**Background**

Owners of private pools want the floor, walls and waterline cleaned without a mains cable in the water. We make moulded housings and small drives for garden and bathroom appliances, and want our own cordless robotic pool cleaner: a mid-priced product in which cost matters, but less than leaks and returns. We have plastic and rubber moulding, toolmaking, machining, sheet-metal work and assembly lines, with suppliers for castings, extrusions, springs, electronics, batteries and motors.

**Goals**

- Clean pools down to 2.5 m deep, including steps and the waterline, at 0.2 m/s or more.
- Draw 15 m³/h and hold back grains of 0.2 mm.
- Hold 4 litres of debris, emptied from above without tools.
- Work for 3 hours on a charge.
- Take commands and show its state at the poolside while it cleans.

**Constraints**

- 20,000 a year.
- The robot fits within 600 × 430 × 250 mm. All that goes into the water, less any cable, weighs at most 12 kg.
- Electrics: 21.6 V nominal, to suit our existing charger; never above 30 V d.c. in the water; 250 W peak. It must not run while charging.
- IP68. The drive housing passes a leak test at 0.5 bar.
- Lifted out full of water, the robot loads its carrying point with 220 N. If a line leads to the surface, people will haul on it with 150 N.
- Chlorinated or salt water, sun, and knocks on tile and paving.
- A child's finger must not reach the pump's moving parts.

# The design

**1. Work out what the water asks**

At 2.5 m the pressure is 0.25 bar, so the 0.5 bar test is twice the duty. A dry hull of this size would displace about 19 litres and float up with more than 100 N (186 N of lift less about 75 N of weight). The hull therefore floods, and only the drives and electronics stay dry. Foam high in the hull brings the weight in water down to an estimated 2 N and rights the robot.

**2. Put the battery on the surface**

A pack in the robot would be simpler to carry. But radio doesn't pass through 2.5 m of water, keys would be out of reach, and every charge would mean lifting the robot out. The 146 × 134 × 22 mm pack would also add about 5 N of weight under water (9.3 N less 4.2 N of lift). So a float carries pack, keys and lamps.

- The tether is about 3.2 m long. A four-way slip ring in a swivel lets out its twist.
- Two 1.5 mm² cores lose about 1 V at 13.4 A (2 × 3.2 m × 0.0172 / 1.5 = 0.073 Ω).
- A flange moulded on the tether bears on a boss under the centre strip: 150 N / 141 mm² = 1.1 MPa. The plug below hangs on a slack loop and takes no pull.

**3. One track a side drives both rollers**

Driven wheels at one end would leave the other brush idle. A gear train would have to span 422 mm between axles. A toothed TPU track links both rollers to one motor, grips on edges, and steers by a speed difference.

The foam rings, 84 mm across, carry the robot. The 100 mm EPDM brushes bend and wipe, and the tracks ride about 5 mm clear. The intakes stand 13 mm above the floor, with a rubber strip inboard of each that reaches to 1 mm.

**4. Gear the motors down inside the drive wheel**

A 36 mm gearmotor gives 0.9 N m at 200 rpm and 24 V. Coupled straight to the wheel it would run at about 1 m/s. A 12-tooth pinion inside a 40-tooth ring gives 2.7 N m after losses. On the pack's 21.6 V, less the drop in the tether, the gearmotor turns at about 160 rpm and the wheel at 48 rpm.

- Speed: 48 × 28/24 = 56 rpm on a 42 mm radius, or 0.25 m/s.
- Push: 2.7 × 24/28 / 0.042 = 55 N a side, far more than the wheels can grip. The reserve is for jams and steps.
- Wheel pin, 8 mm stainless steel: at 6 N m the teeth press with 200 N and the track pulls with 156 N, both about 10 mm outside the boss. That gives 70 MPa even if they add up, against about 200 MPa at yield.
- A plain bush just behind the pinion props the shaft, so the gearbox bearings see only part of the tooth force.

**5. One pump in the middle, a basket at each end**

A single basket at one end would upset the trim as it fills. With the pump in the centre the robot works alike both ways, and the upward jet presses it to the surface. At 15 m³/h through about 1,720 mm² of open grille the jet gives 10 N.

The five-bladed impeller is 55 mm across, in PA6-GF30. Its motor gives 0.25 N m at 3,000 rpm, or 79 W; a head of 0.5 m at that flow takes 20 W. The grille above it and 30 vanes on the lid round its foot leave gaps of at most 5 mm, to keep fingers out.

Silicone flaps keep the debris in when the pump stops. Each basket lifts out through its own hatch.

**6. Let the castings seal and cool**

The motor box is PC-ABS. Its lid and two end caps are die-cast A380, because they carry motors, seals and heat. At its rating the pump motor turns about 26 W into heat (24 V × 4.4 A less 80 W), and the water passes over the lid's vanes. Each shaft has two lip seals in a reamed bore. At 0.5 bar the lid lifts with 920 N, or 58 N on each of 16 screws.

**7. Lift by the tail**

A handle in PP-GF30 wraps the rear corners and is held by four screws. Its arms run out under the grip at 45° with a 6 mm radius, so there is no notch at the neck. A hollow in the tail makes room for the fingers.

**8. Keep the power switch free of firmware**

The power key works the switch through an on/off chip, and a charger in the socket holds it off. The sensors plug into sealed sockets on the lid, so the motor unit can be tested and exchanged closed. All six sockets are alike. Sonars and lights use different poles, so a wrong plug does no harm.

**9. How the pieces are made**

At 20,000 a year moulds pay for nearly every piece.

- Hull, hatches, covers and float: ASA, for sun and water. Main walls are 2.5 to 3 mm, and full walls meet in 1.5 mm radii. Most faces where mould halves slide shut lean 3.5°.
- Wheels, idlers, pinions and stays: acetal, which runs wet without grease.
- Baskets: PP, with a 180 µm mesh welded inside.
- Lid and caps: die-cast with small cored bores, then reamed for seals, bush and pin.
- Axles and wheel pins: sawn and turned from 8 mm 316 bar.
- Bought: motors, pack, slip ring, sonars, lights, sockets, seals and screws.

**10. Assembly and service**

1. Press seals, bush and pin into each motor cap; screw on the gearmotor.
2. Screw the board into the box; fit caps and pinions.
3. Build the lid with pump motor and sockets. Plug the leads while it lies beside the box, close, test, and fit the impeller.
4. Fit valves, strips, stays, visor and foam to the chassis; lower in the motor unit; plug in the sensors; set in the baskets.
5. Hold the finished top 70 mm above its place, tighten the tether's plug, and lower it.
6. Push in the axles; add rollers, drive wheels, idlers, tracks and wheel caps, then the side covers and panels.
7. Drive the shell screws from below. Close the float and join it through the swivel.

For service, the baskets need no tools. A track comes off after its side cover and wheel caps.

**11. Check against the brief**

- Size: met, 522 × 381 × 220 mm with brush fins unbent and without the tether.
- Mass: met on the estimate of 10 kg with the present pack. The larger one brings it to 11.4 kg before the float grows, so that build has to be weighed.
- Depth: met for reach. At 2.5 m the robot's top lies 2.3 m down, on a 3.2 m tether. Steps and waterline: to be tested.
- Speed: met at 21.6 V, 0.25 m/s; with the cells down to 3 V each it falls to about 0.2 m/s, to be tested.
- Flow of 15 m³/h: to be tested.
- Debris: met, 4.5 litres in two baskets.
- Grains of 0.2 mm: missed in part. The mesh holds them, but the air holes and catch openings at the basket lids let some past, and some water enters by vents and hatch seams. A sleeve of the same mesh round the pump's inlet must catch these grains, while all those openings stay free for the air, of which 0.2 litres floats the robot. What the sleeve takes from the flow, how soon it clogs, and whether and how fast baskets and hull fill have to be tested.
- 3 hours: missed at the motors' ratings. The 216 Wh pack allows 72 W on average; with all motors at their ratings (147 W) it lasts 1.5 hours. Unless tests show a lower draw, the pack must hold at least 3 × 147 = 441 Wh. That means five cells in parallel instead of two, or 540 Wh, which takes about 1.4 kg (0.95 kg × 3/2) of the 2 kg in hand and a larger float.
- 250 W peak: not shown yet, though a comparator and firmware hold it down. The current limits alone add up to 13.4 A, or 289 W. On a full pack a pump that jams under way would bring the draw to 8 A × 25.2 V + 2 × 2.7 A × 21.6 V + 5 W = 323 W until firmware stopped the tracks. So a comparator on the main board holds both track drivers off while the pump draws more than 4.8 A, and the pump starts while the tracks stand still (8 A × 25.2 V = 202 W). Once it runs, firmware gives the tracks at most 21.6 V. With both at these limits on a full pack that makes 4.8 A × 25.2 V + 2 × 2.7 A × 21.6 V = 238 W, and about 5 W for lights and boards. The spread of the limits can use up the last 7 W, so the track drivers must be set below 2.7 A. How fast the tracks stop when the pump jams has to be tested.
- Voltage: met, 25.2 V when full.
- No running on charge: met by the circuit.
- Existing charger: its plug, end voltage and current must still be checked against the M16 socket and its 2.5 A path.
- Control from the poolside: missed in part. The lamps show its state while it cleans, but the keys work only when the float is within reach. A radio on the key board must take commands from a hand remote; its range and cost have to be worked out.
- IP68 and 0.5 bar: to be tested.
- Chlorinated or salt water: not shown. A380 holds 3 to 4% copper and corrodes where its paint is broken, first round the stainless pins, so lid and caps need a low-copper alloy and a salt-water test. Sun and knocks: to be tested on hull, visor and handle.
- 220 N on the handle: to be tested; the estimate is 40 MPa at its neck.
- 150 N on the tether: low stress at the anchor; the whole path is to be tested.
- Finger guard: met, nothing thicker than 5 mm reaches the impeller, and the small child's probe of IEC 61032 measures 5.6 mm. Gaps beside the grille's low guard ring are at most 5 mm. Further in, an open middle would pass a 7.5 mm ball, and spokes without the ring at 12 mm radius one of 5.8 mm, with the impeller 15 mm below. So the middle is closed, and that ring leaves 17.15 - 12.85 = 4.3 mm to the next. With a basket out, 16 vanes under the impeller would leave 7 mm and more. The 30 vanes therefore stand outside its rim, at most 6.1 - 1.7 = 4.4 mm apart, and end 1.5 mm below the duct. The flow this costs has to be tested.
- Cost: not costed.

Weak spots that stay open:

- The brush fins take an estimated 10 N to lay over, little less than the 12 N that jet and weight give, so the foam rings may not always carry. The fins must become thinner or more deeply slit.
- Grip at the waterline, where the hull rises out of the water, is unproven. The lift lost there has to be worked out against the jet's 10 N; if it slips, the rings need a grippier skin.
- The track is stretched on with about 30 N. Above some 60 N of pull, less than the 70 N at rated torque, its slack run goes loose, and a jammed roller could make it skip. Sprung idlers must keep it taut.
- The contact points are 422 mm apart lengthwise and 270 mm across, so the rings scrub in turns. A wear test must settle their foam.

The model below doesn't yet have the sleeve at the pump's inlet, the larger pack with its float, the radio with its remote, the low-copper castings, the sprung idlers, the thinner or more deeply slit brush fins or the lower current limit of the track drivers. All seven hold up its release.

design.py (build123d, millimetres) builds the pieces and their assembly, and ends with product, the parts list, where each made piece names the folder of its shop programs. Part 1 of 3:

FILE: design.py
"""Tracked pool cleaner with a floating battery. The nose points to -x.

Wheels, rollers, side covers and motor caps are built with z as the distance from the robot's centre plane;
the float is built about the middle of its keypad; the rest stands as in the robot."""

import functools
import math

from build123d import *


WALL = 3
DRAFT = 1
SHUT_OFF = 3.5  # the lean of an edge along which a mould's halves slide shut
CORNER_R, THIN_R, RIB_R, SEAT_R = 1.5, 1.2, 0.8, 0.4  # inside corners: of full walls, of thinner ones, at ribs and bosses, and where another piece comes close

# Hull. A row is z, then the distance of the nose, front corner, flank, rear corner and tail from the middle.
PARTING = 139
BOW = 6
CROWN, CROWN_R = 206.5, 3000
SHELL_ROWS = [(139, 232, 217, 144, 219, 222), (151, 231, 216.5, 143.3, 218.5, 221), (162, 226, 214, 140.5, 216.5, 217), (172, 218, 208, 135.5, 211, 211),
              (182, 207, 198, 129, 201.5, 203), (190, 194, 188, 123.5, 192.5, 194), (196, 180, 179, 119, 184.5, 184), (201, 165, 170, 114.5, 176, 171), (206, 146, 160, 109.5, 166, 154)]
SHELL_RADII, SHELL_SKEW = (380, 40, 22), 7
FLOOR, SHELF = 12, 97
TUB_ROWS = [(FLOOR, 159, 196, 140, 196, 159), (SHELF + 1, 161.5, 198, 141.5, 198, 161.5)]
TUB_RADII = (380, 10, 12)
BELT_ROWS = [(SHELF, 214, 205, 143, 205, 208), (114, 231, 216, 143.5, 218, 221), (PARTING, *SHELL_ROWS[0][1:])]
SCOOP_Y, SCOOP_Z, SCOOP_LEAN = 110.5, 204, 0.55
SCOOP = [(14, 212), (48, 163), (230, 163), (230, 212)]
SCOOP_MOUTH = [(-18, 216), (28, 152), (234, 152), (234, 216)]
HOLLOW, HOLLOW_HALF = [(166, 215), (173, 181, 20), (194, 161, 20), (240, 157), (240, 215)], 46  # in the tail, 28 clear round the handle's grip
NOSE_PANEL = [(-203, -38, 10), (-174, -50, 1), (-174, 50, 1), (-203, 38, 10)]
VENT_SLOT, VENT_DOT = (154, 92), (-182, 106)
SHELL_SCREWS = [(x, y) for x in (-157.5, 157.5) for y in (-108, 108)]  # a driver passes between tub and brush
SHELL_SEAT = 165

# Top: hatches, centre strip, outlet
SKIN, GAP = 2.5, 0.7
HATCH_END, HATCH_SIDE, HATCH_CORNER = 157.5, 105, 226
STRIP, STRIP_MID, JOG, SEAM = 42, 49.5, (35, 45), 0.5
HINGE_X, HINGE_Z, HATCH_OPEN = 62, 196, 101
LATCH_HALF, BARB_HALF, LATCH_ROOT, LATCH_BEND = 22, 8, (148, 184), 6
OUTLET_R, OUTLET_Z, TETHER_Y, TETHER_D = 29.5, 208.5, -46, 14.5
GROMMET_R, TETHER_WAY, GRILLE_CATCH, GUARD_R = 12, 21.5, 201, 23.8
ANCHOR_D, ANCHOR_Z, BEAM_X = 23.6, 192, 37.3  # the centre strip takes the tether's pull
STRIP_FOOT, RAIL_TOP = 174, 199.3
STRIP_SCREWS = [(x, y) for x in (-25, 25) for y in (-116, 116)]

# Handle
HANDLE_TOP, HANDLE_WALL = 204.5, 3.5
ARM_SIDE = [(38, 169, 3), (138, 169, 25), (160, 180, 20), (190, 187, 20), (226, 200, 0), (226, 210, 0), (110, 210, 0), (82, 201, 22)]
ARM_INSIDE = [(0, -112.5, 0), (152, -112.5, 20), (195, -75, 10), (199, 0, 400), (195, 75, 10), (152, 112.5, 20), (0, 112.5, 0)]
WING = [(190, -76, 0), (215, -75, 6), (227, -55, 8), (230, 0, 400), (227, 55, 8), (215, 75, 6), (190, 76, 0)]
GRIP = [(202, -60, 5), (224, -56, 8), (224, 56, 8), (202, 60, 5)]
GRIP_Z = 190
SKIRT_END, SKIRT_R = 71, 6  # the arms' skirts run out under the wing at 45 degrees and leave no notch
HANDLE_SCREWS = [(x, y) for x in (98, 135) for y in (-119.5, 119.5)]
HANDLE_SEAT = 174
GRIP_SCREWS = [(213, y) for y in (-38, 38)]

# Visor, lights, sonars
VISOR_Z, VISOR_END = (120, 151), -168
LIGHT_Y, LIGHT_Z, LIGHT_SIZE = 54, 137.5, (50, 5.5)
SONAR_X, SONAR_FACE, SONAR_BODY = -109, 24, 20
SONAR_DISH = (46, 22, 1)
VISOR_SCREW_Y, VISOR_TAB = 21.5, -216
LEAD_D, LEAD_CLIP = 3, (123, 134)  # y and z of the clips for the sensors' leads

# Running gear
AXLE_X, AXLE_Z, AXLE_D, AXLE_HALF, AXLE_CHAMFER = 211, 41, 8, 186, 1
TRACK_IN, TRACK_OUT, BAND, TREAD, COG = 157, 173, 3, 3, 2
TRACK_MID = (TRACK_IN + TRACK_OUT) / 2
TRACK_TIGHT = 1  # so far inside each wheel: 12 mm short, stretched on with about 30 N in TPU of 45 Shore D
WHEEL_R, WHEEL_TEETH, FLANGE_R, WHEEL_FACE, CAP_BORE = 31.5, 24, 36, 176.5, 27
TUBE_R, TUBE_ENDS, TUBE_WALL = 30, (3, 153.5), 2.2
BRUSH_R, BRUSH_END, BRUSH_FINS = 50, 117, 14
BRUSH_WAIST, BRUSH_ROOT = 56.1, 31.4  # the bore narrows to its middle as the tube tapers, so the sleeve is stretched 3% whichever way round it sits
FIN, FIN_SLIT, BLADE_R, BLADE_GAP = 1.4, 6, 44, 2  # 45 Shore A: weight and jet lay the fins over, and the foam rings carry
RING_R, RING_ENDS = 42, (118, 152)
LIFT = BRUSH_R - AXLE_Z  # the unbent brush fins stand so far below the robot's own z = 0
CAP_WINDOW, CAP_TURN = 8, 45  # half the width of the two windows that a wheel cap snaps into, and where they lie
DRIVE_Z, DRIVE_TEETH = 102, 28
IDLER_X, IDLER_Z, IDLER_R, STUB_D = 66, 66, 15, 10
MODULE, PINION_TEETH, RING_TEETH, SHIFT, GEAR_FACE = 1.5, 12, 40, 0.4, 11
MOTOR_Z = DRIVE_Z - MODULE * (RING_TEETH - PINION_TEETH) / 2
DRIVE_R = (WHEEL_R + BAND / 2) * DRIVE_TEETH / WHEEL_TEETH - BAND / 2

# Side covers
COVER_IN, COVER_LIP, COVER_FACE, COVER_WALL, PANEL_SEAT = 152, 179, 190, 2.5, 185
COVER_SIDE = [(0, 52, 300), (92, 39, 200), (178, 20, 60), (227, 25, 14), (227, 51, 14), (0, 170, 68)]
PANEL_SIDE = [(0, 61.5, 300), (89, 50, 8), (101, 67, 10), (101, 105, 10), (0, 158, 56)]
COVER_SCREWS = [(x, 43) for x in (-133, 133)]
PANEL_SCREWS = [(-68, 89), (68, 89), (0, 70)]
COVER_SEAT = 153
SKID_HALF, SKID_EDGE, SKID_RIBS = 120, 166, (-100, -33, 33, 100)
FUNNEL_R, RETAINER_R = 22.5, 13

# Motor unit
BOX_X, BOX_Y, BOX_Z, BOX_R = 37, 118, (32, 122), 10
CAP_SEAT, CAP_PLATE, CAP_GROOVE, PLUG_R, PIN_BORE = 130, 3, 2.3, 20.8, 7.95
CAP_SCREWS = [(x, y) for x in (-21, 21) for y in (-19.5, 19.5)]
SADDLE, SADDLE_END = (16.4, 17), 144  # half widths, below and above, of the frame that fills the chassis slot
LID_SIDE_SCREWS = [(x, y) for x in (-46.5, 46.5) for y in (-105, -63, -21, 21, 63, 105)]
LID_END_SCREWS = [(x, y) for x in (-30.5, 30.5) for y in (-124.7, 124.7)]
LID_SCREWS = LID_SIDE_SCREWS + LID_END_SCREWS
BOX_SCREWS = [(x, y) for x in (-24, 24) for y in (-90, 90)]
BOX_FOOT, LID_PLATE, PUMP_FACE, IMPELLER_Z = 22, 3, 143, (163, 184)
SENSOR_SOCKETS = [(-22, 72, 180), (-22, 102, 180), (22, 102, 90), (22, 72, 0), (-22, -102, 180), (22, -102, 270)]  # x, y and the way the lead leaves
TETHER_SOCKET = (0, -82)
BOARD_Z, BOARD_SIZE = 42, (60, 218)
MAIN_SOCKETS = {"tether": (21, -21), "data": (22, -7), "motors": [(7, -21), (7, 21)], "encoders": [(-7, -21), (-7, 21)], "pump": (20, 20), "speed": (22, 5),
                "sensors": [(-22, -16), (-22, 14)]}  # all in the open bay between the gearmotors
PACK_VOLTS, PEAK_WATTS, PUMP_AMPS, GEARMOTOR_AMPS = 21.6, 250, 4.4, 1.2
BOARD_SCREWS = [(x, y) for x in (-24, 24) for y in (-50, 50)] + [(0, y) for y in (-103, 103)]
PINION_SEAT, PIN_END = (154, 164.5), 174.2
PIN_LENGTH, PIN_LEAD, PIN_KNURL, PIN_THREAD, PIN_DRILL = 40, (0.5, 1.5), (3, 15), 11, 15
GEARMOTOR_PCD, PUMP_PCD, SEAL, MOTOR_PILOT = 28, 38, (8, 16, 5), 2
SEAL_DEPTH = MOTOR_PILOT + 2 * SEAL[2] + 0.5
BUSH_D, BUSH_SEAT, SHAFT_FLAT = 10, 152.6, 3  # the pinion's inboard bearing

# Filters and underside
BASKET_Z, BASKET_BACK, BASKET_INSET, BASKET_WALL, BASKET_DRAFT, MESH = (20, 179), 60.5, 5.5, 2, 0.75, 0.4
BASKET_ROWS = ((36, 100), (105, 168))
CATCH_X, CATCH_HALF, CATCH_TOP, LID_VENTS = 100, 7, 198, [(x, y) for x in (70, 135) for y in (-50, 50)]
CATCH_SIDE, CATCH_Z, CATCH_HOOK = HATCH_SIDE - BASKET_INSET - BASKET_WALL, BASKET_Z[1] - 4, 30  # y and z of the window's edge that a barb hooks behind, and the back angle of both
INTAKE, INTAKE_SIZE, THROAT_TOP = (112, 18), (25, 103), 42
FLAP, FLAP_ROOT, FLAP_OPEN = 1.5, 104, 70
DRAIN, DRAIN_R = (105, -72), 22
SWEEP_X, SWEEP_Z, SWEEP_STUDS = 84, AXLE_Z - RING_R + 1, (-27, 18, 63)  # 1 clear of the floor when the foam rings carry
STAY_SCREWS = [(186, y) for y in (-10, 10)]
ARCH_X, ARCH_SIZE, PAD_Z = (158, 186), (80, 162), (156, 203.3)  # foam high in the hull: the robot weighs about 2 N in water and rights itself

# Battery float
FLOAT_AT = (-110, -361, 0)
FLOAT_NOSE, FLOAT_TAIL, FLOAT_FLAT, FLOAT_HALF, FLOAT_H, FLOAT_BEVEL = -137, 144, 83, 109, 66, 18
FLOAT_MID = FLOAT_H / 2
CHEEK_RIM, CHEEK_PROUD = 2.5, 0.5  # the raised panel on each flank
KEYPAD = (90.5, 63.5, 20)
KEYS = [(-53, 22, 28), (18, -25, 18), (51, -25, 24)]
LAMPS = [(-29 + 8 * k, 22) for k in range(4)] + [(9, 22)] + [(-49 + 22.5 * k, -29) for k in range(3)]
CHARGE_AT = (48, 22)
FLOAT_VENTS = (-72, -67, 70, 75)
LOOP_X, LOOP_LEAN, LOOP_HALF, LOOP_DEPTH = 138, 21, 97, 12
LOOP_ENDS, LOOP_WINDOW = (-22, 87), (73, 9, 69)
TONGUE_X, LOOP_SCREWS = 139, [(-82, 70), (82, 70), (-80, 133), (80, 133)]
HOLD = (-108, 104, 76, 14)  # the dry room inside the float
FLOAT_SCREWS = [(x, y) for x in (-98, -33, 33, 98) for y in (-90, 90)]
FLOAT_SEAT = 45
PACK_X, PACK_SIZE, CELL_D, CELL_PITCH = -22, (146, 134), 22, 22.2  # the largest 21700 cell (21.7 across) in its wrap
PACK_PAD, PACK_Z, PACK_RIBS = (10, 130, 3), WALL + 2.1, (-36, 36)  # the pack lies on foam that it squeezes by 30%
BREATHER_AT, BREATHER_D = (76, 30), 10  # under the keypad
KEY_BOARD_Z = 53.4
KEY_BOARD_SCREWS = [(-76, -44), (-76, 44), (-10, -2), (14, 44), (0, -46), (72, -44), (72, -6)]
KEY_SOCKETS = {"pack": (17, -15), "tether": (47, -34), "data": (60, -33), "charge": (15, 13)}
BOOT_AT, SEAL_STEP = (-45, 15), 26
BACKING, BACKING_PITCH, BACKING_COUNTS = (8.3, 2.6), 15, (13, 9)  # depth and thickness of the ribs behind the seal, and how many stand along a flank and an end
FLOAT_DRAINS = [(x, y) for x in (-89, -65, -23, 0, 23, 65, 89) for y in (-83.5, 83.5)] + [(-116, 0), (112, 0)]

# Swivel and tether
SWIVEL_ENDS = (Vector(114, -250, 131.5), Vector(190, -310, 88.5))
SWIVEL_R, SWIVEL_HALF, SWIVEL_CLIPS = 23.5, 52, (-28, 0, 28)
COIL_AT, COIL_R, COIL_TURNS = (159, -365), 98, 4

LEFT = Location(Plane.XZ)
RIGHT = Rot(0, 0, 180) * LEFT
SIDES = (LEFT, RIGHT)
ENDS = (Rot(0, 0, 180), Rot(0, 0, 0))


def tan(degrees):
    return math.tan(math.radians(degrees))


def polar(r, degrees):
    return r * math.cos(math.radians(degrees)), r * math.sin(math.radians(degrees))


def rect(x0, x1, y0, y1, r=0):
    return [(x0, y0, r), (x1, y0, r), (x1, y1, r), (x0, y1, r)]


def both_sides(half):
    """A whole outline from its half at +x, which starts and ends on the y axis."""
    return half + [(-x, y, r) for x, y, r in half[-2:0:-1]]


def turns(corners):
    """Each corner of an outline with its radius, and the ways in and out."""
    points = [Vector(c[0], c[1]) for c in corners]
    for k, c in enumerate(corners):
        yield points[k], c[2] if len(c) > 2 else 0, (points[k] - points[k - 1]).normalized(), (points[(k + 1) % len(points)] - points[k]).normalized()


def inset(corners, by):
    """A counter-clockwise outline moved inward."""
    moved = []
    for p, r, a, b in turns(corners):
        p += Vector(-a.Y - b.Y, a.X + b.X) * (by / (1 + a.dot(b)))
        moved.append((p.X, p.Y, max(r - math.copysign(1, a.cross(b).Z) * by, 0.3) if r else 0))
    return moved


def sketch(corners, plane=Plane.XY, offset=0):
    """A face from corners (x, y) or (x, y, fillet radius)."""
    spans = []
    for p, r, a, b in turns(corners):
        half = math.acos(max(-1, min(1, a.dot(b)))) / 2
        reach = r * math.tan(half)
        spans.append([p - a * reach, p + (b - a).normalized() * (r / math.cos(half) - r), p + b * reach] if r else [p])
    edges = []
    for span, after in zip(spans, spans[1:] + spans[:1]):
        edges += [Edge.make_three_point_arc(*span)] if len(span) > 1 else []
        edges.append(Edge.make_line(span[-1], after[0]))
    return plane.offset(offset) * Face(Wire(edges))


def skinned(faces, ruled=True):
    return Solid.make_loft([face.outer_wire() for face in faces], ruled)


def stack(corners, rows, plane=Plane.XY):
    """A solid through one outline at rows of (height, inset)."""
    return skinned([sketch(inset(corners, by), plane, z) for z, by in rows])


def drafted(corners, root, tip, draft=DRAFT, plane=Plane.XY):
    """A prism that has the outline at its root and narrows toward its tip."""
    return stack(corners, [(root, 0), (tip, abs(tip - root) * tan(draft))], plane)


def prism(corners, start, end, plane=Plane.XY):
    return Solid.extrude(sketch(corners, plane, start), plane.z_dir * (end - start))


def block(x0, x1, y0, y1, z0, z1):
    return Solid.make_box(x1 - x0, y1 - y0, z1 - z0, Plane((x0, y0, z0)))


def peg(d, root, tip, at=(0, 0), draft=0.8, plane=Plane.XY):
    """A boss or core pin that is d across at its tip."""
    base, length = Plane(plane.from_local_coords((*at, root)), x_dir=plane.x_dir, z_dir=plane.z_dir * math.copysign(1, tip - root)), abs(tip - root)
    return Solid.make_cone(d / 2 + length * tan(draft), d / 2, length, base) if draft else Solid.make_cylinder(d / 2, length, base)


def hole(d, start, end, at=(0, 0), plane=Plane.XY):
    return peg(d, start, end, at, 0, plane)


def pilot(d, mouth, end, at=(0, 0), plane=Plane.XY):
    """The cored hole for a thread-forming screw: d across, 5 mm in."""
    way = math.copysign(1, end - mouth)
    return peg(d - 2 * (abs(end - mouth) - 5) * tan(0.65), mouth - way, end, at, 0.65, plane)


def bearing_bore(d, start, waist, end):
    """A bore from two core pins that meet at its waist."""
    return spun([(0, start), *[(d / 2 + abs(z - waist) * tan(0.65), z) for z in (start, waist, end)], (0, end)])


def profile(corners):
    """The section (radius, z) of a round piece."""
    return sketch(corners, Plane.XZ)


def spun(corners):
    return Solid.revolve(profile(corners), 360, Axis.Z)


def slot(length, width, at=(0, 0), angle=0):
    """The outline of a round-ended slot."""
    c, s = polar(1, angle)
    return [(at[0] + x * c - y * s, at[1] + x * s + y * c, r) for x, y, r in rect(-length / 2, length / 2, -width / 2, width / 2, width * 0.46)]


def cut(*tools):
    add(list(tools), mode=Mode.SUBTRACT)


def creases(solid, least=60, way=1):
    """The edges at which two faces turn by so many degrees or more: the inside corners, or with way -1 the outside ones."""
    first, corners = {}, []
    for face in solid.faces():
        for edge in face.edges():
            normal = face.normal_at(edge @ 0.5)
            other = first.setdefault(edge, normal)
            if normal.get_angle(other) > least and way * normal.cross(edge % 0.5).dot(other) > 0:
                corners.append(edge)
    return corners


def corners_at(builder, *heights):
    """The inside corners that lie level at those heights."""
    return [edge for z in heights for edge in creases(builder, 25) if all(abs((edge @ t).Z - z) < 0.1 for t in (0, 0.5, 1))]


def add_blended(builder, solids, r, where=lambda edge: True):
    """Adds ribs, bosses or a wall, and rounds the inside corners that they make."""
    before = {edge.center() for edge in creases(builder)}
    add(solids)
    fillet([edge for edge in creases(builder) if edge.center() not in before and where(edge)], r)


def eased(room, r, way=1):
    """The room inside a shell with its creases and corners rounded, but for those of its mouth, which faces down (or up, with way -1)."""
    mouth = room.faces().sort_by(Axis.Z)[::way][0].edges()
    return room.solid().fillet(r, [edge for edge in creases(room, 25, -1) if edge not in mouth])


def rooted(solids, z, r):
    """Bosses that hang from a face at height z, on a plate and with their roots rounded."""
    with BuildPart() as plate:
        add(block(-300, 300, -300, 300, z, z + 5))
        add_blended(plate, solids, r)
    return plate.part


@functools.cache
def dome(below=0):
    """All that lies under the crown of the top, or under a surface so much lower."""
    arc = [(r * math.sin(math.radians(a)), 0, CROWN - CROWN_R + r * math.cos(math.radians(a))) for r in [CROWN_R - below] for a in (0, 3, 6)]
    rim = Wire.make_polygon([arc[2], (arc[2][0], 0, 100), (0, 0, 100), arc[0]], close=False)
    return Solid.revolve(Face(Wire([Edge.make_three_point_arc(*arc), *rim.edges()])), 360, Axis.Z)


def hull_plan(nose, front, flank, rear, tail, radii, skew=0):
    """The corners are cut off at 45 degrees; skew swings the front ones out at the flank and the rear ones out at the tail."""
    half = []
    for end, corner, way in ((tail, rear, 1), (nose, front, -1)):
        across = corner * math.sqrt(2)
        y = (across - end) / (1 - tan(BOW)) + skew * (way > 0)
        half += [(way * end, 0, radii[0]), (way * (end - y * tan(BOW)), y, radii[1]), (way * (across - flank + skew * (way < 0)), flank, radii[2])][::way]
    return half + [(x, -y, r) for x, y, r in half[-2:0:-1]]


def hull(rows, radii, wall=0, ruled=True, skew=0, ease=0):
    """A body through hull rows, or the room that lies a wall's thickness inside it. Of three rows, ease rounds the middle one's crease over that height each way."""
    def through(rows, ruled):
        return skinned([sketch(hull_plan(*sizes, [r - wall for r in radii], skew), offset=z) for z, *sizes in rows], ruled)

    def between(a, b, share):
        return [u + (v - u) * share for u, v in zip(a, b)]

    laid = []
    for k, row in enumerate(rows):
        a, b = rows[max(k - 1, 0)], rows[min(k + 1, len(rows) - 1)]
        past = bool(wall) * (k == 0 and not ruled)
        laid.append([row[0] - past, *[row[i] - wall * math.hypot(1, (b[i] - a[i]) / (b[0] - a[0])) for i in range(1, 6)]])
    if not ease:
        return through(laid, ruled)
    first, crease, last = laid
    below, above = (between(crease, end, ease / abs(end[0] - crease[0])) for end in (first, last))
    return through([first, below], True) + through([below, between(crease, between(below, above, 0.5), 0.5), above], False) + through([above, last], True)


def scoop(wall=0):
    """The two shallow hollows in the flanks where the handle's arms lie."""
    def face(corners, out):
        return Face(Wire.make_polygon([(x, SCOOP_Y + SCOOP_LEAN * (SCOOP_Z - z) + out - wall * 1.15, z) for x, z in corners]))
    one = skinned([face(SCOOP, 0), face(SCOOP_MOUTH, 9.5)]) + skinned([face(SCOOP_MOUTH, 9.5), face(SCOOP_MOUTH, 30)])
    return one, one.mirror(Plane.XZ)


def hand_hollow(wall=0):
    """The hollow in the tail that lets a hand close round the grip."""
    side, half = inset(HOLLOW, -wall), HOLLOW_HALF + 0.45 * wall
    return skinned([Pos(out, 0, out) * sketch(side, Plane.XZ, y) for y, out in ((-half - 34, 24), (-half, 0), (half, 0), (half + 34, 24))])


def shell_hull(wall=0):
    return hull(SHELL_ROWS, SHELL_RADII, wall, ruled=False, skew=SHELL_SKEW)


@functools.cache
def shell_body(wall=0):
    return (shell_hull(wall) & dome(wall)).cut(*scoop(wall)) - hand_hollow(wall)


@functools.cache
def chassis_body(wall=0):
    (z0, *low), (z1, *high) = TUB_ROWS
    (z2, *under), middle, (z3, *rim) = BELT_ROWS
    tub = hull([(z0 + wall, *low), (z1 + wall, *high)], TUB_RADII, wall)
    return tub + hull([(z2 + wall, *under), middle, (z3 + bool(wall), *rim)], SHELL_RADII, wall, skew=SHELL_SKEW, ease=wall / 2)


def arms_body(wall=0):
    """The skirt from which the handle's arms are cut: it lies in the scoops and wraps the rear corners."""
    rows = [(z, 260, 230, SCOOP_Y + 4.4 + SCOOP_LEAN * (SCOOP_Z - z), 201 + 0.52 * (HANDLE_TOP - z), 250 + 0.4 * (HANDLE_TOP - z)) for z in (160 - wall, HANDLE_TOP - wall)]
    return hull(rows, (60, 20, 24), wall)


def cover_body(wall=0):
    rows = [(COVER_IN - bool(wall), wall), (COVER_FACE - 6 - wall * 0.4, 0.7 + wall), (COVER_FACE - wall, 6 + wall * 0.45)]
    return stack(both_sides(COVER_SIDE), rows)


@functools.cache
def float_body(tail_r, wall=0):
    """Half of the float, from its parting at z = 0 upward."""
    side = [(FLOAT_NOSE - 1, -40), (FLOAT_TAIL + 1, -40), (FLOAT_TAIL - 1, FLOAT_MID, tail_r), (FLOAT_NOSE + 1, FLOAT_MID, 31)]
    flat, rim = FLOAT_FLAT - wall / 3, FLOAT_BEVEL * (1 + (1 - wall / 3) / (FLOAT_HALF - FLOAT_FLAT))
    rows = [(-FLOAT_HALF - 1, rim + wall * 1.25), (-flat, wall), (flat, wall), (FLOAT_HALF + 1, rim + wall * 1.25)]
    between = lambda half: drafted(rect(-200, 200, -half, half), -bool(wall), FLOAT_H, 1.5)
    body = stack(side, rows, Plane.XZ) & between(FLOAT_HALF - wall)
    return body if wall else body + (prism(inset(side, FLOAT_BEVEL + CHEEK_RIM), -FLOAT_HALF - 1, FLOAT_HALF + 1, Plane.XZ) & between(FLOAT_HALF + CHEEK_PROUD))


def loop_plane():
    """The seam between the halves of the float's handle."""
    return Plane((LOOP_X, 0, FLOAT_H), x_dir=(0, 1, 0), z_dir=(1, 0, -tan(LOOP_LEAN)))


@functools.cache
def loop_body(way, wall=0):
    """Half of the float's handle: way -1 is the front, 1 the back."""
    rows = [(-bool(wall), wall), (7 - wall * 0.2, 0.4 + wall), (10.5 - wall * 0.7, 2.2 + wall * 0.8), (LOOP_DEPTH - wall * 1.1, 5.5 + wall * 0.3)]
    frame = [(-LOOP_HALF - 2, LOOP_ENDS[0], 12), (LOOP_HALF + 2, LOOP_ENDS[0], 12), (LOOP_HALF - 2, LOOP_ENDS[1], 27), (-LOOP_HALF + 2, LOOP_ENDS[1], 27)]
    window = rect(-LOOP_WINDOW[0], LOOP_WINDOW[0], *LOOP_WINDOW[1:], 10)
    through = [(rows[0][0] - 1, rows[0][1]), *rows[1:-1], (rows[-1][0] + 0.5, rows[-1][1] + 1)]
    outside, opening = (skinned([Pos(way * x, 0, 0) * sketch(inset(corners, sign * by), loop_plane()) for x, by in steps]) for corners, sign, steps in ((frame, 1, rows), (window, -1, through)))
    return outside - opening


def hatch_plan():
    y = (HATCH_CORNER - HATCH_END) / (1 - tan(BOW))
    back, mid = STRIP + SEAM, STRIP_MID + SEAM + 0.1
    half = [(HATCH_END, 0, 380), (HATCH_CORNER - y, y, 30), (HATCH_CORNER - HATCH_SIDE, HATCH_SIDE, 26), (back, HATCH_SIDE, 1), (back, JOG[1], 4), (mid, JOG[0], 4)]
    return half + [(x, -y, r) for x, y, r in half[:0:-1]]


def opening_plan():
    """The outline of both hatches and the centre strip."""
    half = hatch_plan()[:3]
    half += [(-x, y, r) for x, y, r in half[::-1]]
    return half + [(x, -y, r) for x, y, r in half[-2:0:-1]]


def swivel_place():
    a, b = SWIVEL_ENDS
    along = (b - a).normalized()
    return Location(Plane((a + b) / 2, x_dir=along, z_dir=along.cross(Vector(0, 0, 1)) + along.cross(Vector(0, 0, 1)).cross(along) * 0.25))


def screw_well(at, mouth, seat, bore=8, wall=2, floor=3, shank=3.9):
    """A tube that runs from mouth to seat with a screw's head at its bottom: the solid, and what is cut from it."""
    way = math.copysign(1, seat - mouth)
    return peg(bore + 2 * wall, mouth + way, seat, at), [peg(bore, mouth - way * 8, seat - way * floor, at), hole(shank, seat - way * (floor + 1), seat + way, at)]


def visor_window(play=0):
    """The visor's outline. With play it is the window in the hull, whose ends open toward the parting and so clear the visor's gate."""
    low, high = VISOR_Z
    lean = [(VISOR_END + (PARTING - low) * tan(SHUT_OFF), PARTING)] if play else []
    return prism(inset([(-260, low + 1), (VISOR_END, low, 5), *lean, (VISOR_END, high, 5), (-260, high - 1)], -play), -250, 250, Plane.XZ)


def sonar_places():
    """Nose, left, right and tail; z points out of the hull."""
    nose, _, flank, _, tail = SHELL_ROWS[0][1:]
    bow = SHELL_RADII[0] * (1 / math.cos(math.radians(BOW)) - 1)
    spots = [((bow - nose - 0.5, 0, LIGHT_Z), (-1, 0, 0)), ((SONAR_X, -flank, PARTING), (0, -1, 0)), ((SONAR_X, flank, PARTING), (0, 1, 0)), ((tail - bow, 0, PARTING), (1, 0, 0))]
    return [Location(Plane(at, x_dir=(0, 0, 1), z_dir=way)) for at, way in spots]


def sonar_notches():
    return [place * hole(SONAR_BODY + 0.3, -8, 80) for place in sonar_places()[1:]]


def saddle_plan(over=0):
    """The frame on a motor cap, about the motor's axis."""
    low, high = SADDLE
    top = PARTING - 0.3 - MOTOR_Z + over
    return [(-low, -low, 4.5), (low, -low, 4.5), (high, top, 1), (-high, top, 1)]


def motor_slots():
    """A motor cap's frame shuts each, and its floor carries the track's pull."""
    return [side * Pos(0, MOTOR_Z) * prism(inset(saddle_plan(5), 0.05), 134, 147) for side in SIDES]


def make_chassis():
    length, width = INTAKE_SIZE
    intake = rect(INTAKE[0] - length / 2, INTAKE[0] + length / 2, INTAKE[1] - width / 2, INTAKE[1] + width / 2, 4)
    inside = FLOOR + WALL
    with BuildPart() as chassis:
        add(chassis_body())
        cut(chassis_body(WALL))
        fillet(corners_at(chassis, inside), CORNER_R)
        fillet(corners_at(chassis, SHELF, SHELF + WALL), THIN_R)
        skid = skinned([sketch(rect(-SKID_HALF + by, SKID_HALF - by, FLOOR, FLOOR + WALL - by / 20), offset=z) for z, by in ((138, 0), (SKID_EDGE, 8))])
        add_blended(chassis, [side * skid for side in SIDES], CORNER_R)  # a ribbed skid backs the track's lower run
        add_blended(chassis, [side * peg(13, 139, TRACK_IN - 2, (x, IDLER_Z)) for side in SIDES for x in (-IDLER_X, IDLER_X)], CORNER_R)  # idler stubs
        add_blended(chassis, [side * peg(7.5, 138.4, COVER_SEAT, at) for side in SIDES for at in COVER_SCREWS], RIB_R)
        add_blended(chassis, [end * drafted(inset(intake, -4), inside - 1, BASKET_Z[0]) for end in ENDS], CORNER_R)  # the basket shuts on this ledge
        wells = [screw_well(at, SHELF, SHELL_SEAT, 9, shank=4.6) for at in SHELL_SCREWS] + [screw_well(at, FLOOR, BOX_FOOT, 9, shank=4.6) for at in BOX_SCREWS]
        add_blended(chassis, [well for well, _ in wells], RIB_R)
        solids, tools = [], [bore for _, bores in wells for bore in bores]
        for end in ENDS:  # underside
            solids.append(end * drafted(inset(intake, -2), inside - 1, BASKET_Z[0] + 8, 0.6))
            solids += [end * drafted(rect(66, 136, y - 1, y + 1), inside - 1, BASKET_Z[0]) for y in (-44, 78)]
            solids += [end * peg(7.5, SHELF + 1, SHELF + 16, at) for at in STAY_SCREWS]
            tools += [end * pilot(2.8, SHELF, SHELF + 14, at) for at in STAY_SCREWS]
            tools.append(end * drafted(intake, FLOOR - 1, BASKET_Z[0] + 9, 0.6))
            tools += [end * hole(5, FLOOR - 1, inside + 1, at) for at in [DRAIN] + [(SWEEP_X, y) for y in SWEEP_STUDS]]
            tools += [end * hole(10, FLOOR - 1, inside + 1, (DRAIN[0] + x, DRAIN[1] + y)) for x, y in (polar(13.5, 60 * k) for k in range(6))]
        for side in SIDES:
            tools += [side * pilot(2.8, COVER_SEAT, 141.5, at) for at in COVER_SCREWS]
            for x in (-IDLER_X, IDLER_X):
                solids.append(side * peg(STUB_D - 0.5, 140, COVER_LIP + 2, (x, IDLER_Z), 0.6))
                tools.append(side * peg(4.6, COVER_LIP + 3, 141.5, (x, IDLER_Z), 0.6))
            gussets = [[sketch(rect(x - half, x + half, FLOOR + 1, top), offset=z) for z, half, top in ((139, 1.1, 56), (SKID_EDGE - 1, 0.8, 18))] for x in SKID_RIBS]
            solids += [side * skinned(faces) for faces in gussets]
        for x, y in ((x, y) for x in (-150, 150) for y in (-1, 1)):  # tabs that locate the shell
            solids += [drafted(rect(x - 1.2, x + 1.2, *sorted((y * 134, y * 142))), SHELF + 1, PARTING - 0.2, 0.5), drafted(rect(x - 0.8, x + 0.8, *sorted((y * 134.4, y * 140.6))), PARTING - 1, PARTING + 5, 2)]
        y, z = LEAD_CLIP
        for x, way in ((x, math.copysign(1, post)) for x, post in SHELL_SCREWS):  # forks that grip the sensors' leads
            solids.append(drafted(rect(x - 1.3, x + 1.3, *sorted((way * (y - 10), way * (y + 7)))), SHELF + 1, z + 8, 0.55))
            tools.append(drafted(rect(x - 3, x + 3, way * y - LEAD_D / 2 - 0.1, way * y + LEAD_D / 2 + 0.1), z + 9, z - LEAD_D / 2, 0.8))
        solids += [drafted(rect(VISOR_TAB - 0.3, VISOR_TAB + 2.8, y - 7, y + 7), SHELF + 5, LIGHT_Z + 4, 0.5) for y in (-VISOR_SCREW_Y, VISOR_SCREW_Y)]  # gusseted tabs for the visor
        solids += [skinned([sketch(rect(VISOR_TAB + 2, VISOR_TAB + x, y - half, y + half), offset=z) for z, x, half in ((SHELF + 2, 17, 1.2), (LIGHT_Z - 5, 3.4, 0.8))]) for y in (-VISOR_SCREW_Y, VISOR_SCREW_Y)]
        tools += [block(VISOR_TAB - 1, VISOR_TAB + 4, y - 1.9, y + 1.9, LIGHT_Z - 2, LIGHT_Z + 5) for y in (-VISOR_SCREW_Y, VISOR_SCREW_Y)]
        add(solids)
        cut(*tools)
        cut(visor_window(0.3) - block(VISOR_TAB - 2, 0, -60, 60, 0, 200) - block(-190, 0, -100, 100, 0, 200), *sonar_notches(), *motor_slots())
    return chassis.part


def shell_vents():
    slots = [prism(slot(14, 4, (x * VENT_SLOT[0], y * VENT_SLOT[1]), 45 * x * y), 188, 210) for x in (-1, 1) for y in (-1, 1)]
    dots = [hole(3.5, 165, 200, (VENT_DOT[0], y * VENT_DOT[1])) for y in (-1, 1)]
    return slots + dots + [hole(2.2, 180, 200, (x, 5 * (k - (n - 1) / 2))) for x, n in ((-187, 5), (-193, 4)) for k in range(n)]


def make_shell():
    opening = inset(opening_plan(), -GAP)
    with BuildPart() as shell:
        add(shell_body())
        add(Pos(-0.4, 0, 0.9) * shell_body() & prism(NOSE_PANEL, 170, 205))
        inner = [peg(8.4, 200, SHELL_SEAT, at) for at in SHELL_SCREWS] + [peg(7.5, 200, STRIP_FOOT + 3, at) for at in STRIP_SCREWS]
        inner += [peg(13, 200, HANDLE_SEAT - 3, at) for at in HANDLE_SCREWS]
        ledge = prism(inset(opening, -2.5), 190, 210) - dome(SKIN + 2.2)
        inner += [end * (ledge & block(84, 170, y, y + 90, 190, 210)) for end in ENDS for y in (-120, 30)]
        cut(eased(shell_body(WALL), CORNER_R).cut(*inner))
        cut(prism(opening, 190, 210) - dome(SKIN + 0.05), prism(inset(opening, 3.5), 190, 210), block(-84, 84, -HATCH_SIDE - GAP, HATCH_SIDE + GAP, 190, 210) & dome(SKIN - 0.2))
        cut(*[end * (prism(opening, 190, 210) & block(140, 170, -30, 30, 190, 210)) for end in ENDS])
        cut(visor_window(0.3) - block(-190, 0, -100, 100, 0, 200), *sonar_notches(), *shell_vents())
        cut(*[pilot(3.4, SHELL_SEAT, 188.5 if at[0] < 0 else 191, at) for at in SHELL_SCREWS], *[pilot(2.8, STRIP_FOOT + 3, 193 if at[0] < 0 else 187.6, at) for at in STRIP_SCREWS])
        cut(*[peg(8.2, 205, HANDLE_SEAT, at) for at in HANDLE_SCREWS], *[hole(3.9, HANDLE_SEAT - 4, HANDLE_SEAT + 1, at) for at in HANDLE_SCREWS])
    return shell.part


def latch_lines():
    """An S-shaped spring with a finger bar on top: its upper and its lower line."""
    upper = [(143.6, 201), (143.9, 184.2), (147.4, 184.2), (147.8, 204.3), (155.2, 204.3), (155.8, 194.5)]
    lower = [(141.6, 201), (142.1, 182.4), (148.6, 182.4), (149.1, 202.3), (153.7, 202.3), (154, 194.5)]
    return upper, lower


def latch_room():
    return drafted(rect(130, 175, 1 - LATCH_HALF, LATCH_HALF - 1), 206, 175, SHUT_OFF)


def barb_room(top):
    return stack(rect(150, 171, -BARB_HALF, BARB_HALF), [(z, (z - 198) * tan(SHUT_OFF)) for z in (190, top)])


def make_hatch():
    upper, lower = latch_lines()
    lug = [(HINGE_X - 4.4, HINGE_Z - 4.2, 3.8), (HINGE_X + 4.4, HINGE_Z - 4.2, 3.8), (HINGE_X + 7, 203.2), (HINGE_X - 6, 203.2)]
    with BuildPart() as hatch:
        extrude(sketch(hatch_plan(), offset=190), 20)
        add(dome(), mode=Mode.INTERSECT)
        ribs = [drafted(rect(x - 0.9, x + 0.9, -80, 80), 205, 197, 1) for x in (85, 122)]
        lugs = [prism(lug, y - 2, y + 2, Plane.XZ) & drafted(rect(40, 90, -y - 2, -y + 2), 204, 190, 0.6) for y in (-102.5, 102.5)]
        cut(dome(SKIN).cut(*ribs, *lugs) & block(0, 200, -120, 120, 180, 210))
        cut(prism([(143.6, -LATCH_HALF - 1.5, 3), (162, -LATCH_HALF - 6), (162, LATCH_HALF + 6), (143.6, LATCH_HALF + 1.5, 3)], 190, 210))
        add(prism(lower + upper[::-1], -LATCH_HALF, LATCH_HALF, Plane.XZ) & latch_room())
        add(prism([(155, 194.5), (155.8, 194.5), (157.1, 197.7), (157.1, 198.8), (155, 198.8)], -LATCH_HALF, LATCH_HALF, Plane.XZ) & barb_room(200))
        cut(hole(2.95, -110, 110, (HINGE_X, HINGE_Z), Plane.XZ))
    return hatch.part


def keyhole(grow, z):
    """The outline round the outlet and the tether."""
    big, small, waist, apart = OUTLET_R + 4.5 + grow, GROMMET_R + grow, 22 - grow, -TETHER_Y
    y = ((big + waist) ** 2 - (small + waist) ** 2 + apart ** 2) / (2 * apart)
    centre, neck = Vector(math.sqrt((big + waist) ** 2 - y ** 2), -y, 0), Vector(0, TETHER_Y, 0)
    a, b = centre.normalized() * big, neck + (centre - neck).normalized() * small
    m = centre + ((a + b) / 2 - centre).normalized() * waist
    flip = lambda p: Vector(-p.X, p.Y, 0)
    arcs = [(a, (0, big, 0), flip(a)), (flip(a), flip(m), flip(b)), (flip(b), (0, TETHER_Y - small, 0), b), (b, m, a)]
    return Pos(0, 0, z) * Face(Wire([Edge.make_three_point_arc(*arc) for arc in arcs]))


def strip_plan():
    half = [(STRIP, -HATCH_SIDE, 0), (STRIP, -JOG[1] + 0.4, 4), (STRIP_MID, -JOG[0] + 0.4, 4)]
    half += [(x, -y, r) for x, y, r in half[::-1]]
    return half + [(-x, -y, r) for x, y, r in half]


def hatch_swing():
    """The room that the hatches' rear edges sweep under the centre strip."""
    outer, middle = math.hypot(HINGE_X - STRIP - SEAM, 10) + 0.3, math.hypot(HINGE_X - STRIP_MID - SEAM - 0.1, 10.2) + 0.4
    half = [(outer, HATCH_SIDE + 0.3), (outer, JOG[1] - 1), (middle, JOG[0] - 1)]
    roll = spun([(0, HATCH_SIDE + 0.3), *half, *[(r, -z) for r, z in half[::-1]], (0, -HATCH_SIDE - 0.3)])
    return [end * LEFT * Pos(HINGE_X, HINGE_Z, 0) * roll for end in ENDS]


def grille_windows():
    """Two grooves up the outside of the duct end in ledges for the grille's barbs."""
    return [end * drafted(rect(OUTLET_R + 0.9, OUTLET_R + 7, -5.4, 5.4), 166, GRILLE_CATCH + 0.15, 0.65) for end in ENDS]


def rail_end(z):
    return HINGE_X + 5 + (RAIL_TOP - z) * tan(SHUT_OFF)


def make_centre_strip():
    rail = skinned([sketch([(31.3 - by, 104), (36.1 - by, 104), (36.1 - by, 105.3 + by), (rail_end(z), 105.3 + by), (rail_end(z), 108.3 + by), (31.3 - by, 108.3 + by)], offset=z)
                    for z, by in ((STRIP_FOOT, 0.3), (RAIL_TOP, 0))])
    foot = skinned([sketch(rect(-36, 36, 102.5, 105.35), offset=STRIP_FOOT), sketch(rect(-36.4, 36.4, 102, HATCH_SIDE), offset=203)]) + block(-36, 36, 104, 122, STRIP_FOOT, STRIP_FOOT + 3)
    beam = drafted(rect(BEAM_X, BEAM_X + 2, -HATCH_SIDE + 0.1, HATCH_SIDE - 0.1), 205, 185, 0.6) & dome(SKIN / 2)
    with BuildPart() as strip:
        extrude(sketch(strip_plan(), offset=190), 20)
        add(dome(), mode=Mode.INTERSECT)
        loft([keyhole(7, 205), keyhole(3, 207.2), keyhole(0.5, OUTLET_Z)], ruled=True)
        cut((dome(SKIN) & block(-60, 60, -120, 120, 180, 210)) + skinned([keyhole(6, 202.8), keyhole(0, OUTLET_Z - SKIN)]))
        cut(*hatch_swing())
        revolve(profile([(OUTLET_R + 1.9, 167), (OUTLET_R + 2.4, 194), (OUTLET_R + 4.2, 195.5), (OUTLET_R + 4.4, OUTLET_Z - 1), (0, OUTLET_Z - 1), (0, 167)]), Axis.Z)  # duct
        add_blended(strip, [end * foot for end in ENDS], THIN_R, lambda edge: edge.length > 10)  # feet
        add_blended(strip, [end * beam for end in ENDS], RIB_R, lambda edge: edge.length > 10)  # beams tied to the duct and the feet
        for end in ENDS:  # hinge rails and ties
            add([end * rail, end * rail.mirror(Plane.YZ)])
            add([end * drafted(rect(OUTLET_R - 3, BEAM_X + 1, y - 1, y + 1), OUTLET_Z - SKIN + 0.1, 186, 0.6) for y in (-14, 14)])
            add([end * drafted(rect(BEAM_X - 3, BEAM_X + 1, y - 1.2, y + 1.2), 203, 186, 0.6) for y in (-103.6, 103.6)])
        add(peg(ANCHOR_D + 4.4, OUTLET_Z - 1.8, ANCHOR_Z, (0, TETHER_Y)))  # the tether's anchor bears on this boss
        cut(peg(ANCHOR_D, ANCHOR_Z - 1, OUTLET_Z - SKIN, (0, TETHER_Y), 0.6))
        revolve(profile([(0, 166), (OUTLET_R - 0.5, 166), (OUTLET_R, 197), (OUTLET_R + 1.85, 197), (OUTLET_R + 2.05, 212), (0, 212)]), Axis.Z, mode=Mode.SUBTRACT)
        cut(hole(TETHER_WAY, 200, 212, (0, TETHER_Y)), *grille_windows(), *[hole(3.9, STRIP_FOOT - 1, STRIP_FOOT + 4, at) for at in STRIP_SCREWS])
        cut(*[hole(3.25, -112, 112, (x, HINGE_Z), Plane.XZ) for x in (-HINGE_X, HINGE_X)])
    return strip.part


def grille_slits():
    """They free two spring tabs in the grille's skirt, which a hook between the spokes draws back."""
    return [end * block(OUTLET_R - 2, OUTLET_R + 4, y - 0.6, y + 0.6, 198, OUTLET_Z) for end in ENDS for y in (-5, 5)]


def make_outlet_grille():
    top, skirt = OUTLET_Z + 2.5, OUTLET_R + 1.8
    dish = [(0, 199), (OUTLET_R + 1, 199), (OUTLET_R + 1, top - 1), (22, 206), (12, 204.2), (0, 203.8)]
    barb = spun([(OUTLET_R + 1, 199), (skirt - 0.2, 199), (skirt + 0.65, GRILLE_CATCH - 0.6), (skirt + 0.65, GRILLE_CATCH), (OUTLET_R + 1, GRILLE_CATCH)])
    with BuildPart() as grille:
        extrude(keyhole(0, OUTLET_Z), top - OUTLET_Z)
        revolve(profile([(0, 199), (skirt - 0.1, 199), (skirt + 0.05, OUTLET_Z + 1), (0, OUTLET_Z + 1)]), Axis.Z)
        add([end * (barb & block(0, 40, -5, 5, 190, 210)) for end in ENDS])
        cut(peg(2 * OUTLET_R, top + 1, 198, draft=1), hole(2 * GROMMET_R + 0.3, OUTLET_Z, 215, (0, TETHER_Y)), block(-20, 20, -70, TETHER_Y + 5.5, OUTLET_Z, 215), *grille_slits())
        spokes = [Rot(0, 0, 15 + 30 * k) * drafted(rect(4, OUTLET_R + 0.9, -0.8, 0.8), 199, top) & spun(dish) for k in range(12)]
        add(spokes + [spun([(r - 0.85, 199), (r + 0.85, 199), (r + 0.7, z), (r - 0.7, z)]) for r, z in ((4.6, 204.4), (12, 204.6), (18, 205.6))] + [peg(8.6, 199, 200.8)])  # a plate closes the middle
        add(spun([(GUARD_R - 0.75, 199), (GUARD_R + 0.75, 199), (GUARD_R + 0.65, 201.5), (GUARD_R - 0.65, 201.5)]))  # low between the spokes it leaves 5 mm gaps, too narrow for a child's finger
        with PolarLocations(OUTLET_R + 4.5, 4, 30, 160), Locations((0, 0, top)):  # prising notches
            Box(4, 5, 2.4, mode=Mode.SUBTRACT)
    return grille.part


def handle_gap(front):
    """The room under the wing, between the ends of the arms."""
    top, deep = HANDLE_TOP - HANDLE_WALL, 20
    return prism([(-SKIRT_END - deep, top - deep), (SKIRT_END + deep, top - deep), (SKIRT_END, top, SKIRT_R), (-SKIRT_END, top, SKIRT_R)], front, 300, Plane.YZ)


def make_handle():
    with BuildPart() as handle:
        add([arms_body(), prism(WING, GRIP_Z, HANDLE_TOP)])  # the wing's corners reach down to the skirts
        cut(eased(arms_body(HANDLE_WALL), THIN_R).cut(*[peg(7.5, 200, HANDLE_SEAT, at) for at in HANDLE_SCREWS]))
        extrude(sketch(ARM_SIDE, Plane.XZ), 200, both=True, mode=Mode.INTERSECT)
        cut(handle_gap(0), block(190, 300, 3 - SKIRT_END, SKIRT_END - 3, 150, 220))
        extrude(sketch(WING, offset=HANDLE_TOP - HANDLE_WALL), HANDLE_WALL)
        cut(stack(ARM_INSIDE, [(150, 0), (HANDLE_TOP - 1.8, 0), (HANDLE_TOP - 0.6, -0.6), (HANDLE_TOP + 0.3, -2.4)]))  # eased where the fingers lie
        add([peg(6.5, HANDLE_TOP - 2, GRIP_Z + 5, at) for at in GRIP_SCREWS])
        cut(*[pilot(2.8, HANDLE_SEAT, 187, at) for at in HANDLE_SCREWS], *[pilot(2.3, GRIP_Z + 5, HANDLE_TOP - 1.4, at) for at in GRIP_SCREWS])
    return handle.part


def make_handle_grip():
    top = HANDLE_TOP - HANDLE_WALL
    with BuildPart() as grip:
        add(stack(GRIP, [(top, 0), (GRIP_Z + 4, 0.4), (GRIP_Z + 1.2, 1.6), (GRIP_Z, 4)]))
        wells = [screw_well(at, GRIP_Z, GRIP_Z + 5, 6.4, 1.6, 2, 3.2) for at in GRIP_SCREWS]
        cut(eased(stack(GRIP, [(top + 1, 2), (GRIP_Z + 4.5, 2.4), (GRIP_Z + 2, 4.4)]), 1, -1).cut(*[well for well, _ in wells]))
        cut(*[tool for _, tools in wells for tool in tools])
    return grip.part


def visor_body(wall=0):
    return prism(hull_plan(*[size + 0.5 - wall for size in SHELL_ROWS[0][1:]], [r - wall for r in SHELL_RADII], SHELL_SKEW), 90, 180)


def make_visor():
    with BuildPart() as visor:
        add(visor_body() & visor_window())
        cut(visor_body(WALL).cut(*[peg(7.5, -232, VISOR_TAB, (y, LIGHT_Z), plane=Plane.YZ) for y in (-VISOR_SCREW_Y, VISOR_SCREW_Y)]))
        cut(hole(SONAR_BODY + 0.3, -240, -220, (0, LIGHT_Z), Plane.YZ), *[pilot(2.8, VISOR_TAB, -228, (y, LIGHT_Z), Plane.YZ) for y in (-VISOR_SCREW_Y, VISOR_SCREW_Y)])
        length, high, deep = SONAR_DISH
        face = sonar_places()[0].position.X
        cut(stack(slot(length, high, (0, LIGHT_Z)), [(face - 0.5, -0.5), (face + deep, 2.5)], Plane.YZ) - peg(SONAR_FACE, face + 2, face - 1, (0, LIGHT_Z), 3, Plane.YZ))
        cut(*[prism(slot(LIGHT_SIZE[0] + 0.6, LIGHT_SIZE[1] + 0.3, (y, LIGHT_Z)), -240, -215, Plane.YZ) for y in (-LIGHT_Y, LIGHT_Y)])
    return visor.part


def cover_relief():
    """The cover's rim is cut back along the bottom and at the wheels."""
    return drafted([(-260, -20), (260, -20), (260, 200), (165, 200), (162, 72), (-162, 72), (-165, 200), (-260, 200)], COVER_LIP, COVER_IN - 5, -SHUT_OFF)


def socket_bore(d, mouth, floor, lead):
    """A blind bore whose funnel finds the end of an axle or stub."""
    return spun([(0, mouth - 1), (d / 2 + lead, mouth - 1), (d / 2 + lead, mouth), (d / 2, mouth + 1.5 * lead), (d / 2, floor), (0, floor)])

def make_side_cover():
    panel, under = both_sides(PANEL_SIDE), PANEL_SEAT - COVER_WALL
    wells = [screw_well(at, COVER_FACE, COVER_SEAT, 7.4, 1.8) for at in COVER_SCREWS]
    with BuildPart() as cover:
        add(cover_body())
        inner = [drafted(inset(panel, -2.6), COVER_FACE, under)] + [peg(14, COVER_FACE, WHEEL_FACE + 1.5, (x, AXLE_Z)) for x in (-AXLE_X, AXLE_X)]
        inner += [peg(6.5, under + 1, WHEEL_FACE + 0.5, at) for at in PANEL_SCREWS] + [peg(STUB_D + 4, under + 1, WHEEL_FACE - 0.5, (x, IDLER_Z)) for x in (-IDLER_X, IDLER_X)]
        cut(cover_relief().cut(*inner))
        cut(eased(cover_body(COVER_WALL), THIN_R) - rooted([*inner, *[well for well, _ in wells]], COVER_FACE - COVER_WALL, RIB_R))
        add([well for well, _ in wells])
        cut(drafted(inset(panel, -0.45), COVER_FACE + 1, PANEL_SEAT), hole(2 * FUNNEL_R + 1, 170, 200, (0, DRIVE_Z)), *[tool for _, tools in wells for tool in tools])
        fillet(corners_at(cover, PANEL_SEAT), SEAT_R)
        cut(*[Pos(x, AXLE_Z) * socket_bore(AXLE_D + 0.2, WHEEL_FACE + 1.5, AXLE_HALF + 0.5, 1.6) for x in (-AXLE_X, AXLE_X)], *[pilot(2.3, PANEL_SEAT, WHEEL_FACE, at) for at in PANEL_SCREWS])
        cut(*[Pos(x, IDLER_Z) * socket_bore(STUB_D - 0.2, WHEEL_FACE - 0.5, under, 0.8) for x in (-IDLER_X, IDLER_X)])
        cut(*[prism(slot(20, 3.4, (x * 191, 44), -12 * x), COVER_FACE - 1, 195) for x in (-1, 1)], *[hole(2.2, 183, 195, (x * 199, 42.3)) for x in (-1, 1)])
        apex, radius = COVER_SIDE[-1][1:]
        centre = apex - radius / math.cos(math.atan2(apex - COVER_SIDE[-2][1], COVER_SIDE[-2][0]))
        with Locations((0, centre, COVER_FACE - 3)), PolarLocations(radius - 4.3, 4, 73.5, 44):  # air vents
            Box(1.8, 10, 8, mode=Mode.SUBTRACT)
    return cover.part


def make_side_panel():
    panel, face, throat = both_sides(PANEL_SIDE), COVER_FACE + 0.3, COVER_LIP + 1
    wells = [screw_well(at, face, PANEL_SEAT, 6.2, 1.5, 1.8, 3.2) for at in PANEL_SCREWS]
    with BuildPart() as plate:
        add(drafted(panel, PANEL_SEAT, face))
        cut(eased(drafted(inset(panel, 1.8), PANEL_SEAT - 1, face - 2.2), 1).cut(*[well for well, _ in wells]))
        with Locations((0, DRIVE_Z)):
            add(spun([(0, throat), (RETAINER_R + 3.4, throat), (FUNNEL_R + 2, face - 1), (0, face - 1)]))
            add(spun([(0, throat - 1), (RETAINER_R + 0.7, throat - 1), (RETAINER_R + 0.7, throat + 1.2), (FUNNEL_R, face), (FUNNEL_R, face + 1), (0, face + 1)]), mode=Mode.SUBTRACT)
        fillet(corners_at(plate, face - 2.2), THIN_R)
        flute = prism([(RETAINER_R + 1.4, throat + 1.2), (FUNNEL_R - 0.4, face - 1.2), (FUNNEL_R - 1, face - 0.2), (RETAINER_R + 1.4, throat + 2.8)], -0.5, 0.5, Plane.XZ)
        add([Pos(0, DRIVE_Z) * Rot(0, 0, 15 * k) * flute for k in range(24)])
        cut(*[tool for _, tools in wells for tool in tools])
    return plate.part


@functools.cache
def track_path():
    """The middle line of the track's band as (length, centre, radius, start angle, whether curved): it wraps the end wheels and the drive wheel, and dips under the idlers."""
    wheel, drive, idler = (r + BAND / 2 - TRACK_TIGHT for r in (WHEEL_R, DRIVE_R, IDLER_R + TREAD))
    rolls = [(Vector(AXLE_X, AXLE_Z), wheel), (Vector(IDLER_X, IDLER_Z), -idler), (Vector(0, DRIVE_Z), drive), (Vector(-IDLER_X, IDLER_Z), -idler), (Vector(-AXLE_X, AXLE_Z), wheel)]
    pairs = list(zip(rolls, rolls[1:] + rolls[:1]))
    normals = [math.degrees(math.atan2((b - a).Y, (b - a).X) - math.acos((r - s) / (b - a).length)) for (a, r), (b, s) in pairs]
    spans = []
    for k, ((a, r), (b, s)) in enumerate(pairs):
        spans.append((abs(r) * math.radians((math.copysign(1, r) * (normals[k] - normals[k - 1])) % 360), a, r, normals[k - 1], True))
        spans.append((math.sqrt((b - a).length ** 2 - (r - s) ** 2), a, r, normals[k], False))
    return spans


def track_point(along, out=0):
    """A point so far along the band and so far outside its middle, and the angle of the normal there."""
    along %= sum(span[0] for span in track_path())
    for length, centre, r, angle, curved in track_path():
        if along <= length + 1e-9:
            angle += curved * math.degrees(along / r)
            p = centre + Vector(*polar(r + out, angle)) + Vector(*polar(0 if curved else along, angle + 90))
            return (p.X, p.Y), angle
        along -= length


def track_pitch():
    length = sum(span[0] for span in track_path())
    count = round(length * WHEEL_TEETH / (math.pi * (2 * WHEEL_R + BAND - TRACK_TIGHT)))
    return count, length / count


def wheel_phase(roll):
    """The angle at which a cog of the track lies on the roll of that number."""
    middle = sum(span[0] for span in track_path()[:2 * roll]) + track_path()[2 * roll][0] / 2
    return track_point(round(middle / track_pitch()[1]) * track_pitch()[1])[1]


def make_track():
    count, pitch = track_pitch()
    tread = [track_point(k * pitch + s, BAND / 2 + h)[0] for k in range(count) for s, h in ((-2.5, 0), (-1.3, TREAD), (1.3, TREAD), (2.5, 0))]
    cogs = [track_point(k * pitch + s, -BAND / 2 - h)[0] for k in range(count) for s, h in ((-2, 0), (-1.2, COG), (1.2, COG), (2, 0))]
    with BuildPart() as track:
        extrude(sketch(tread, offset=TRACK_IN), TRACK_OUT - TRACK_IN)
        extrude(sketch(cogs, offset=TRACK_IN), TRACK_OUT - TRACK_IN, mode=Mode.SUBTRACT)
    return track.part


def toothed_drum(r, teeth, root, tip):
    """A drum with grooves for the track's cogs, drafted from root to tip."""
    groove = drafted([(r - COG - 0.3, -1.5), (r + 0.6, -2.5), (r + 0.6, 2.5), (r - COG - 0.3, 1.5)], root, tip + 1, -0.65)
    return peg(2 * r - 0.4, root, tip, draft=0.65).cut(*[Rot(0, 0, 360 * k / teeth) * groove for k in range(teeth)])


def cap_windows():
    """Two grooves come up through the wheel's web and end in ledges for the cap's beads."""
    low, ledge = TUBE_ENDS[1] - 13, TRACK_OUT - 4.75
    ring = spun([(CAP_BORE - 2.2 - (ledge - low) * tan(SHUT_OFF), low), (CAP_BORE + 0.8, low), (CAP_BORE + 0.48, ledge), (CAP_BORE - 2.2, ledge)])
    return [Rot(0, 0, CAP_TURN) * end * (ring & drafted(rect(5, 40, -CAP_WINDOW, CAP_WINDOW), ledge + 1, low, -SHUT_OFF)) for end in ENDS]


def make_end_wheel():
    back, web, front, spigot = TUBE_ENDS[1], TRACK_IN - 0.8, TRACK_OUT + 0.8, TUBE_R - TUBE_WALL
    with BuildPart() as wheel:
        add(toothed_drum(WHEEL_R, WHEEL_TEETH, web, front))
        revolve(profile([(0, back - 12), (spigot - 0.5, back - 12), (spigot - 0.3, back), (FLANGE_R, back), (FLANGE_R, web), (0, web)]), Axis.Z)
        cut(spun([(6.65, web), (CAP_BORE - 0.24, web), (CAP_BORE - 0.03, front - 0.6), (CAP_BORE + 0.5, front + 1), (6.35, front + 1)]), spun([(6.4, back - 13), (spigot - 2.4, back - 13), (spigot - 2.6, back), (6.6, back)]))
        fillet([edge for edge in corners_at(wheel, back, web) if Vector((edge @ 0).X, (edge @ 0).Y).length < CAP_BORE], THIN_R)
        fillet(corners_at(wheel, web), TRACK_IN - web)
        fillet(corners_at(wheel, back), SEAT_R)
        add(peg(12.6, front - 1, WHEEL_FACE + 0.9))
        add([Rot(0, 0, 90 * k) * drafted(rect(spigot - 1.5, TUBE_R - 0.3, -3, 3), back, back - 7, SHUT_OFF) for k in range(4)])  # lugs that drive the tube
        cut(bearing_bore(AXLE_D + 0.2, back - 13, TRACK_MID, WHEEL_FACE + 2), *cap_windows())
    return wheel.part


def make_wheel_cap():
    seat, bore = TRACK_OUT + 0.8, CAP_BORE
    bead = spun([(bore - 1, seat - 7.4), (bore - 0.3, seat - 7.4), (bore + 0.35, seat - 6.3), (bore + 0.35, seat - 5.6), (bore - 1, seat - 5.6)])
    loop = [(19.5, -5.5, 1.5), (bore - 0.6, -7.5, 0), (bore - 0.6, 7.5, 0), (19.5, 5.5, 1.5)]
    with BuildPart() as cap:
        revolve(profile([(6.6, seat - 3), (bore - 1.9, seat - 3), (bore - 1.8, seat - 7.4), (bore - 0.3, seat - 7.4), (bore - 0.05, seat), (FLANGE_R, seat + 0.3), (FLANGE_R - 0.1, WHEEL_FACE, 1),
                         (bore + 1.2, WHEEL_FACE), (bore + 0.8, WHEEL_FACE - 0.6), (bore - 1.5, WHEEL_FACE - 0.6), (bore - 1.9, seat - 0.8), (6.6, seat - 0.8)]), Axis.Z)
        add(bead & block(-40, 40, 0.4 - CAP_WINDOW, CAP_WINDOW - 0.4, seat - 8, seat))
        rib = (prism(loop, seat - 1, WHEEL_FACE - 1) - prism(inset(loop, 1.2), seat - 2, WHEEL_FACE)) & hole(2 * bore - 1.6, seat - 2, WHEEL_FACE)
        with PolarLocations(0, 6):
            add(rib)
    return cap.part


def tube_r(z):
    return TUBE_R - (TUBE_ENDS[1] - z) * tan(0.6)
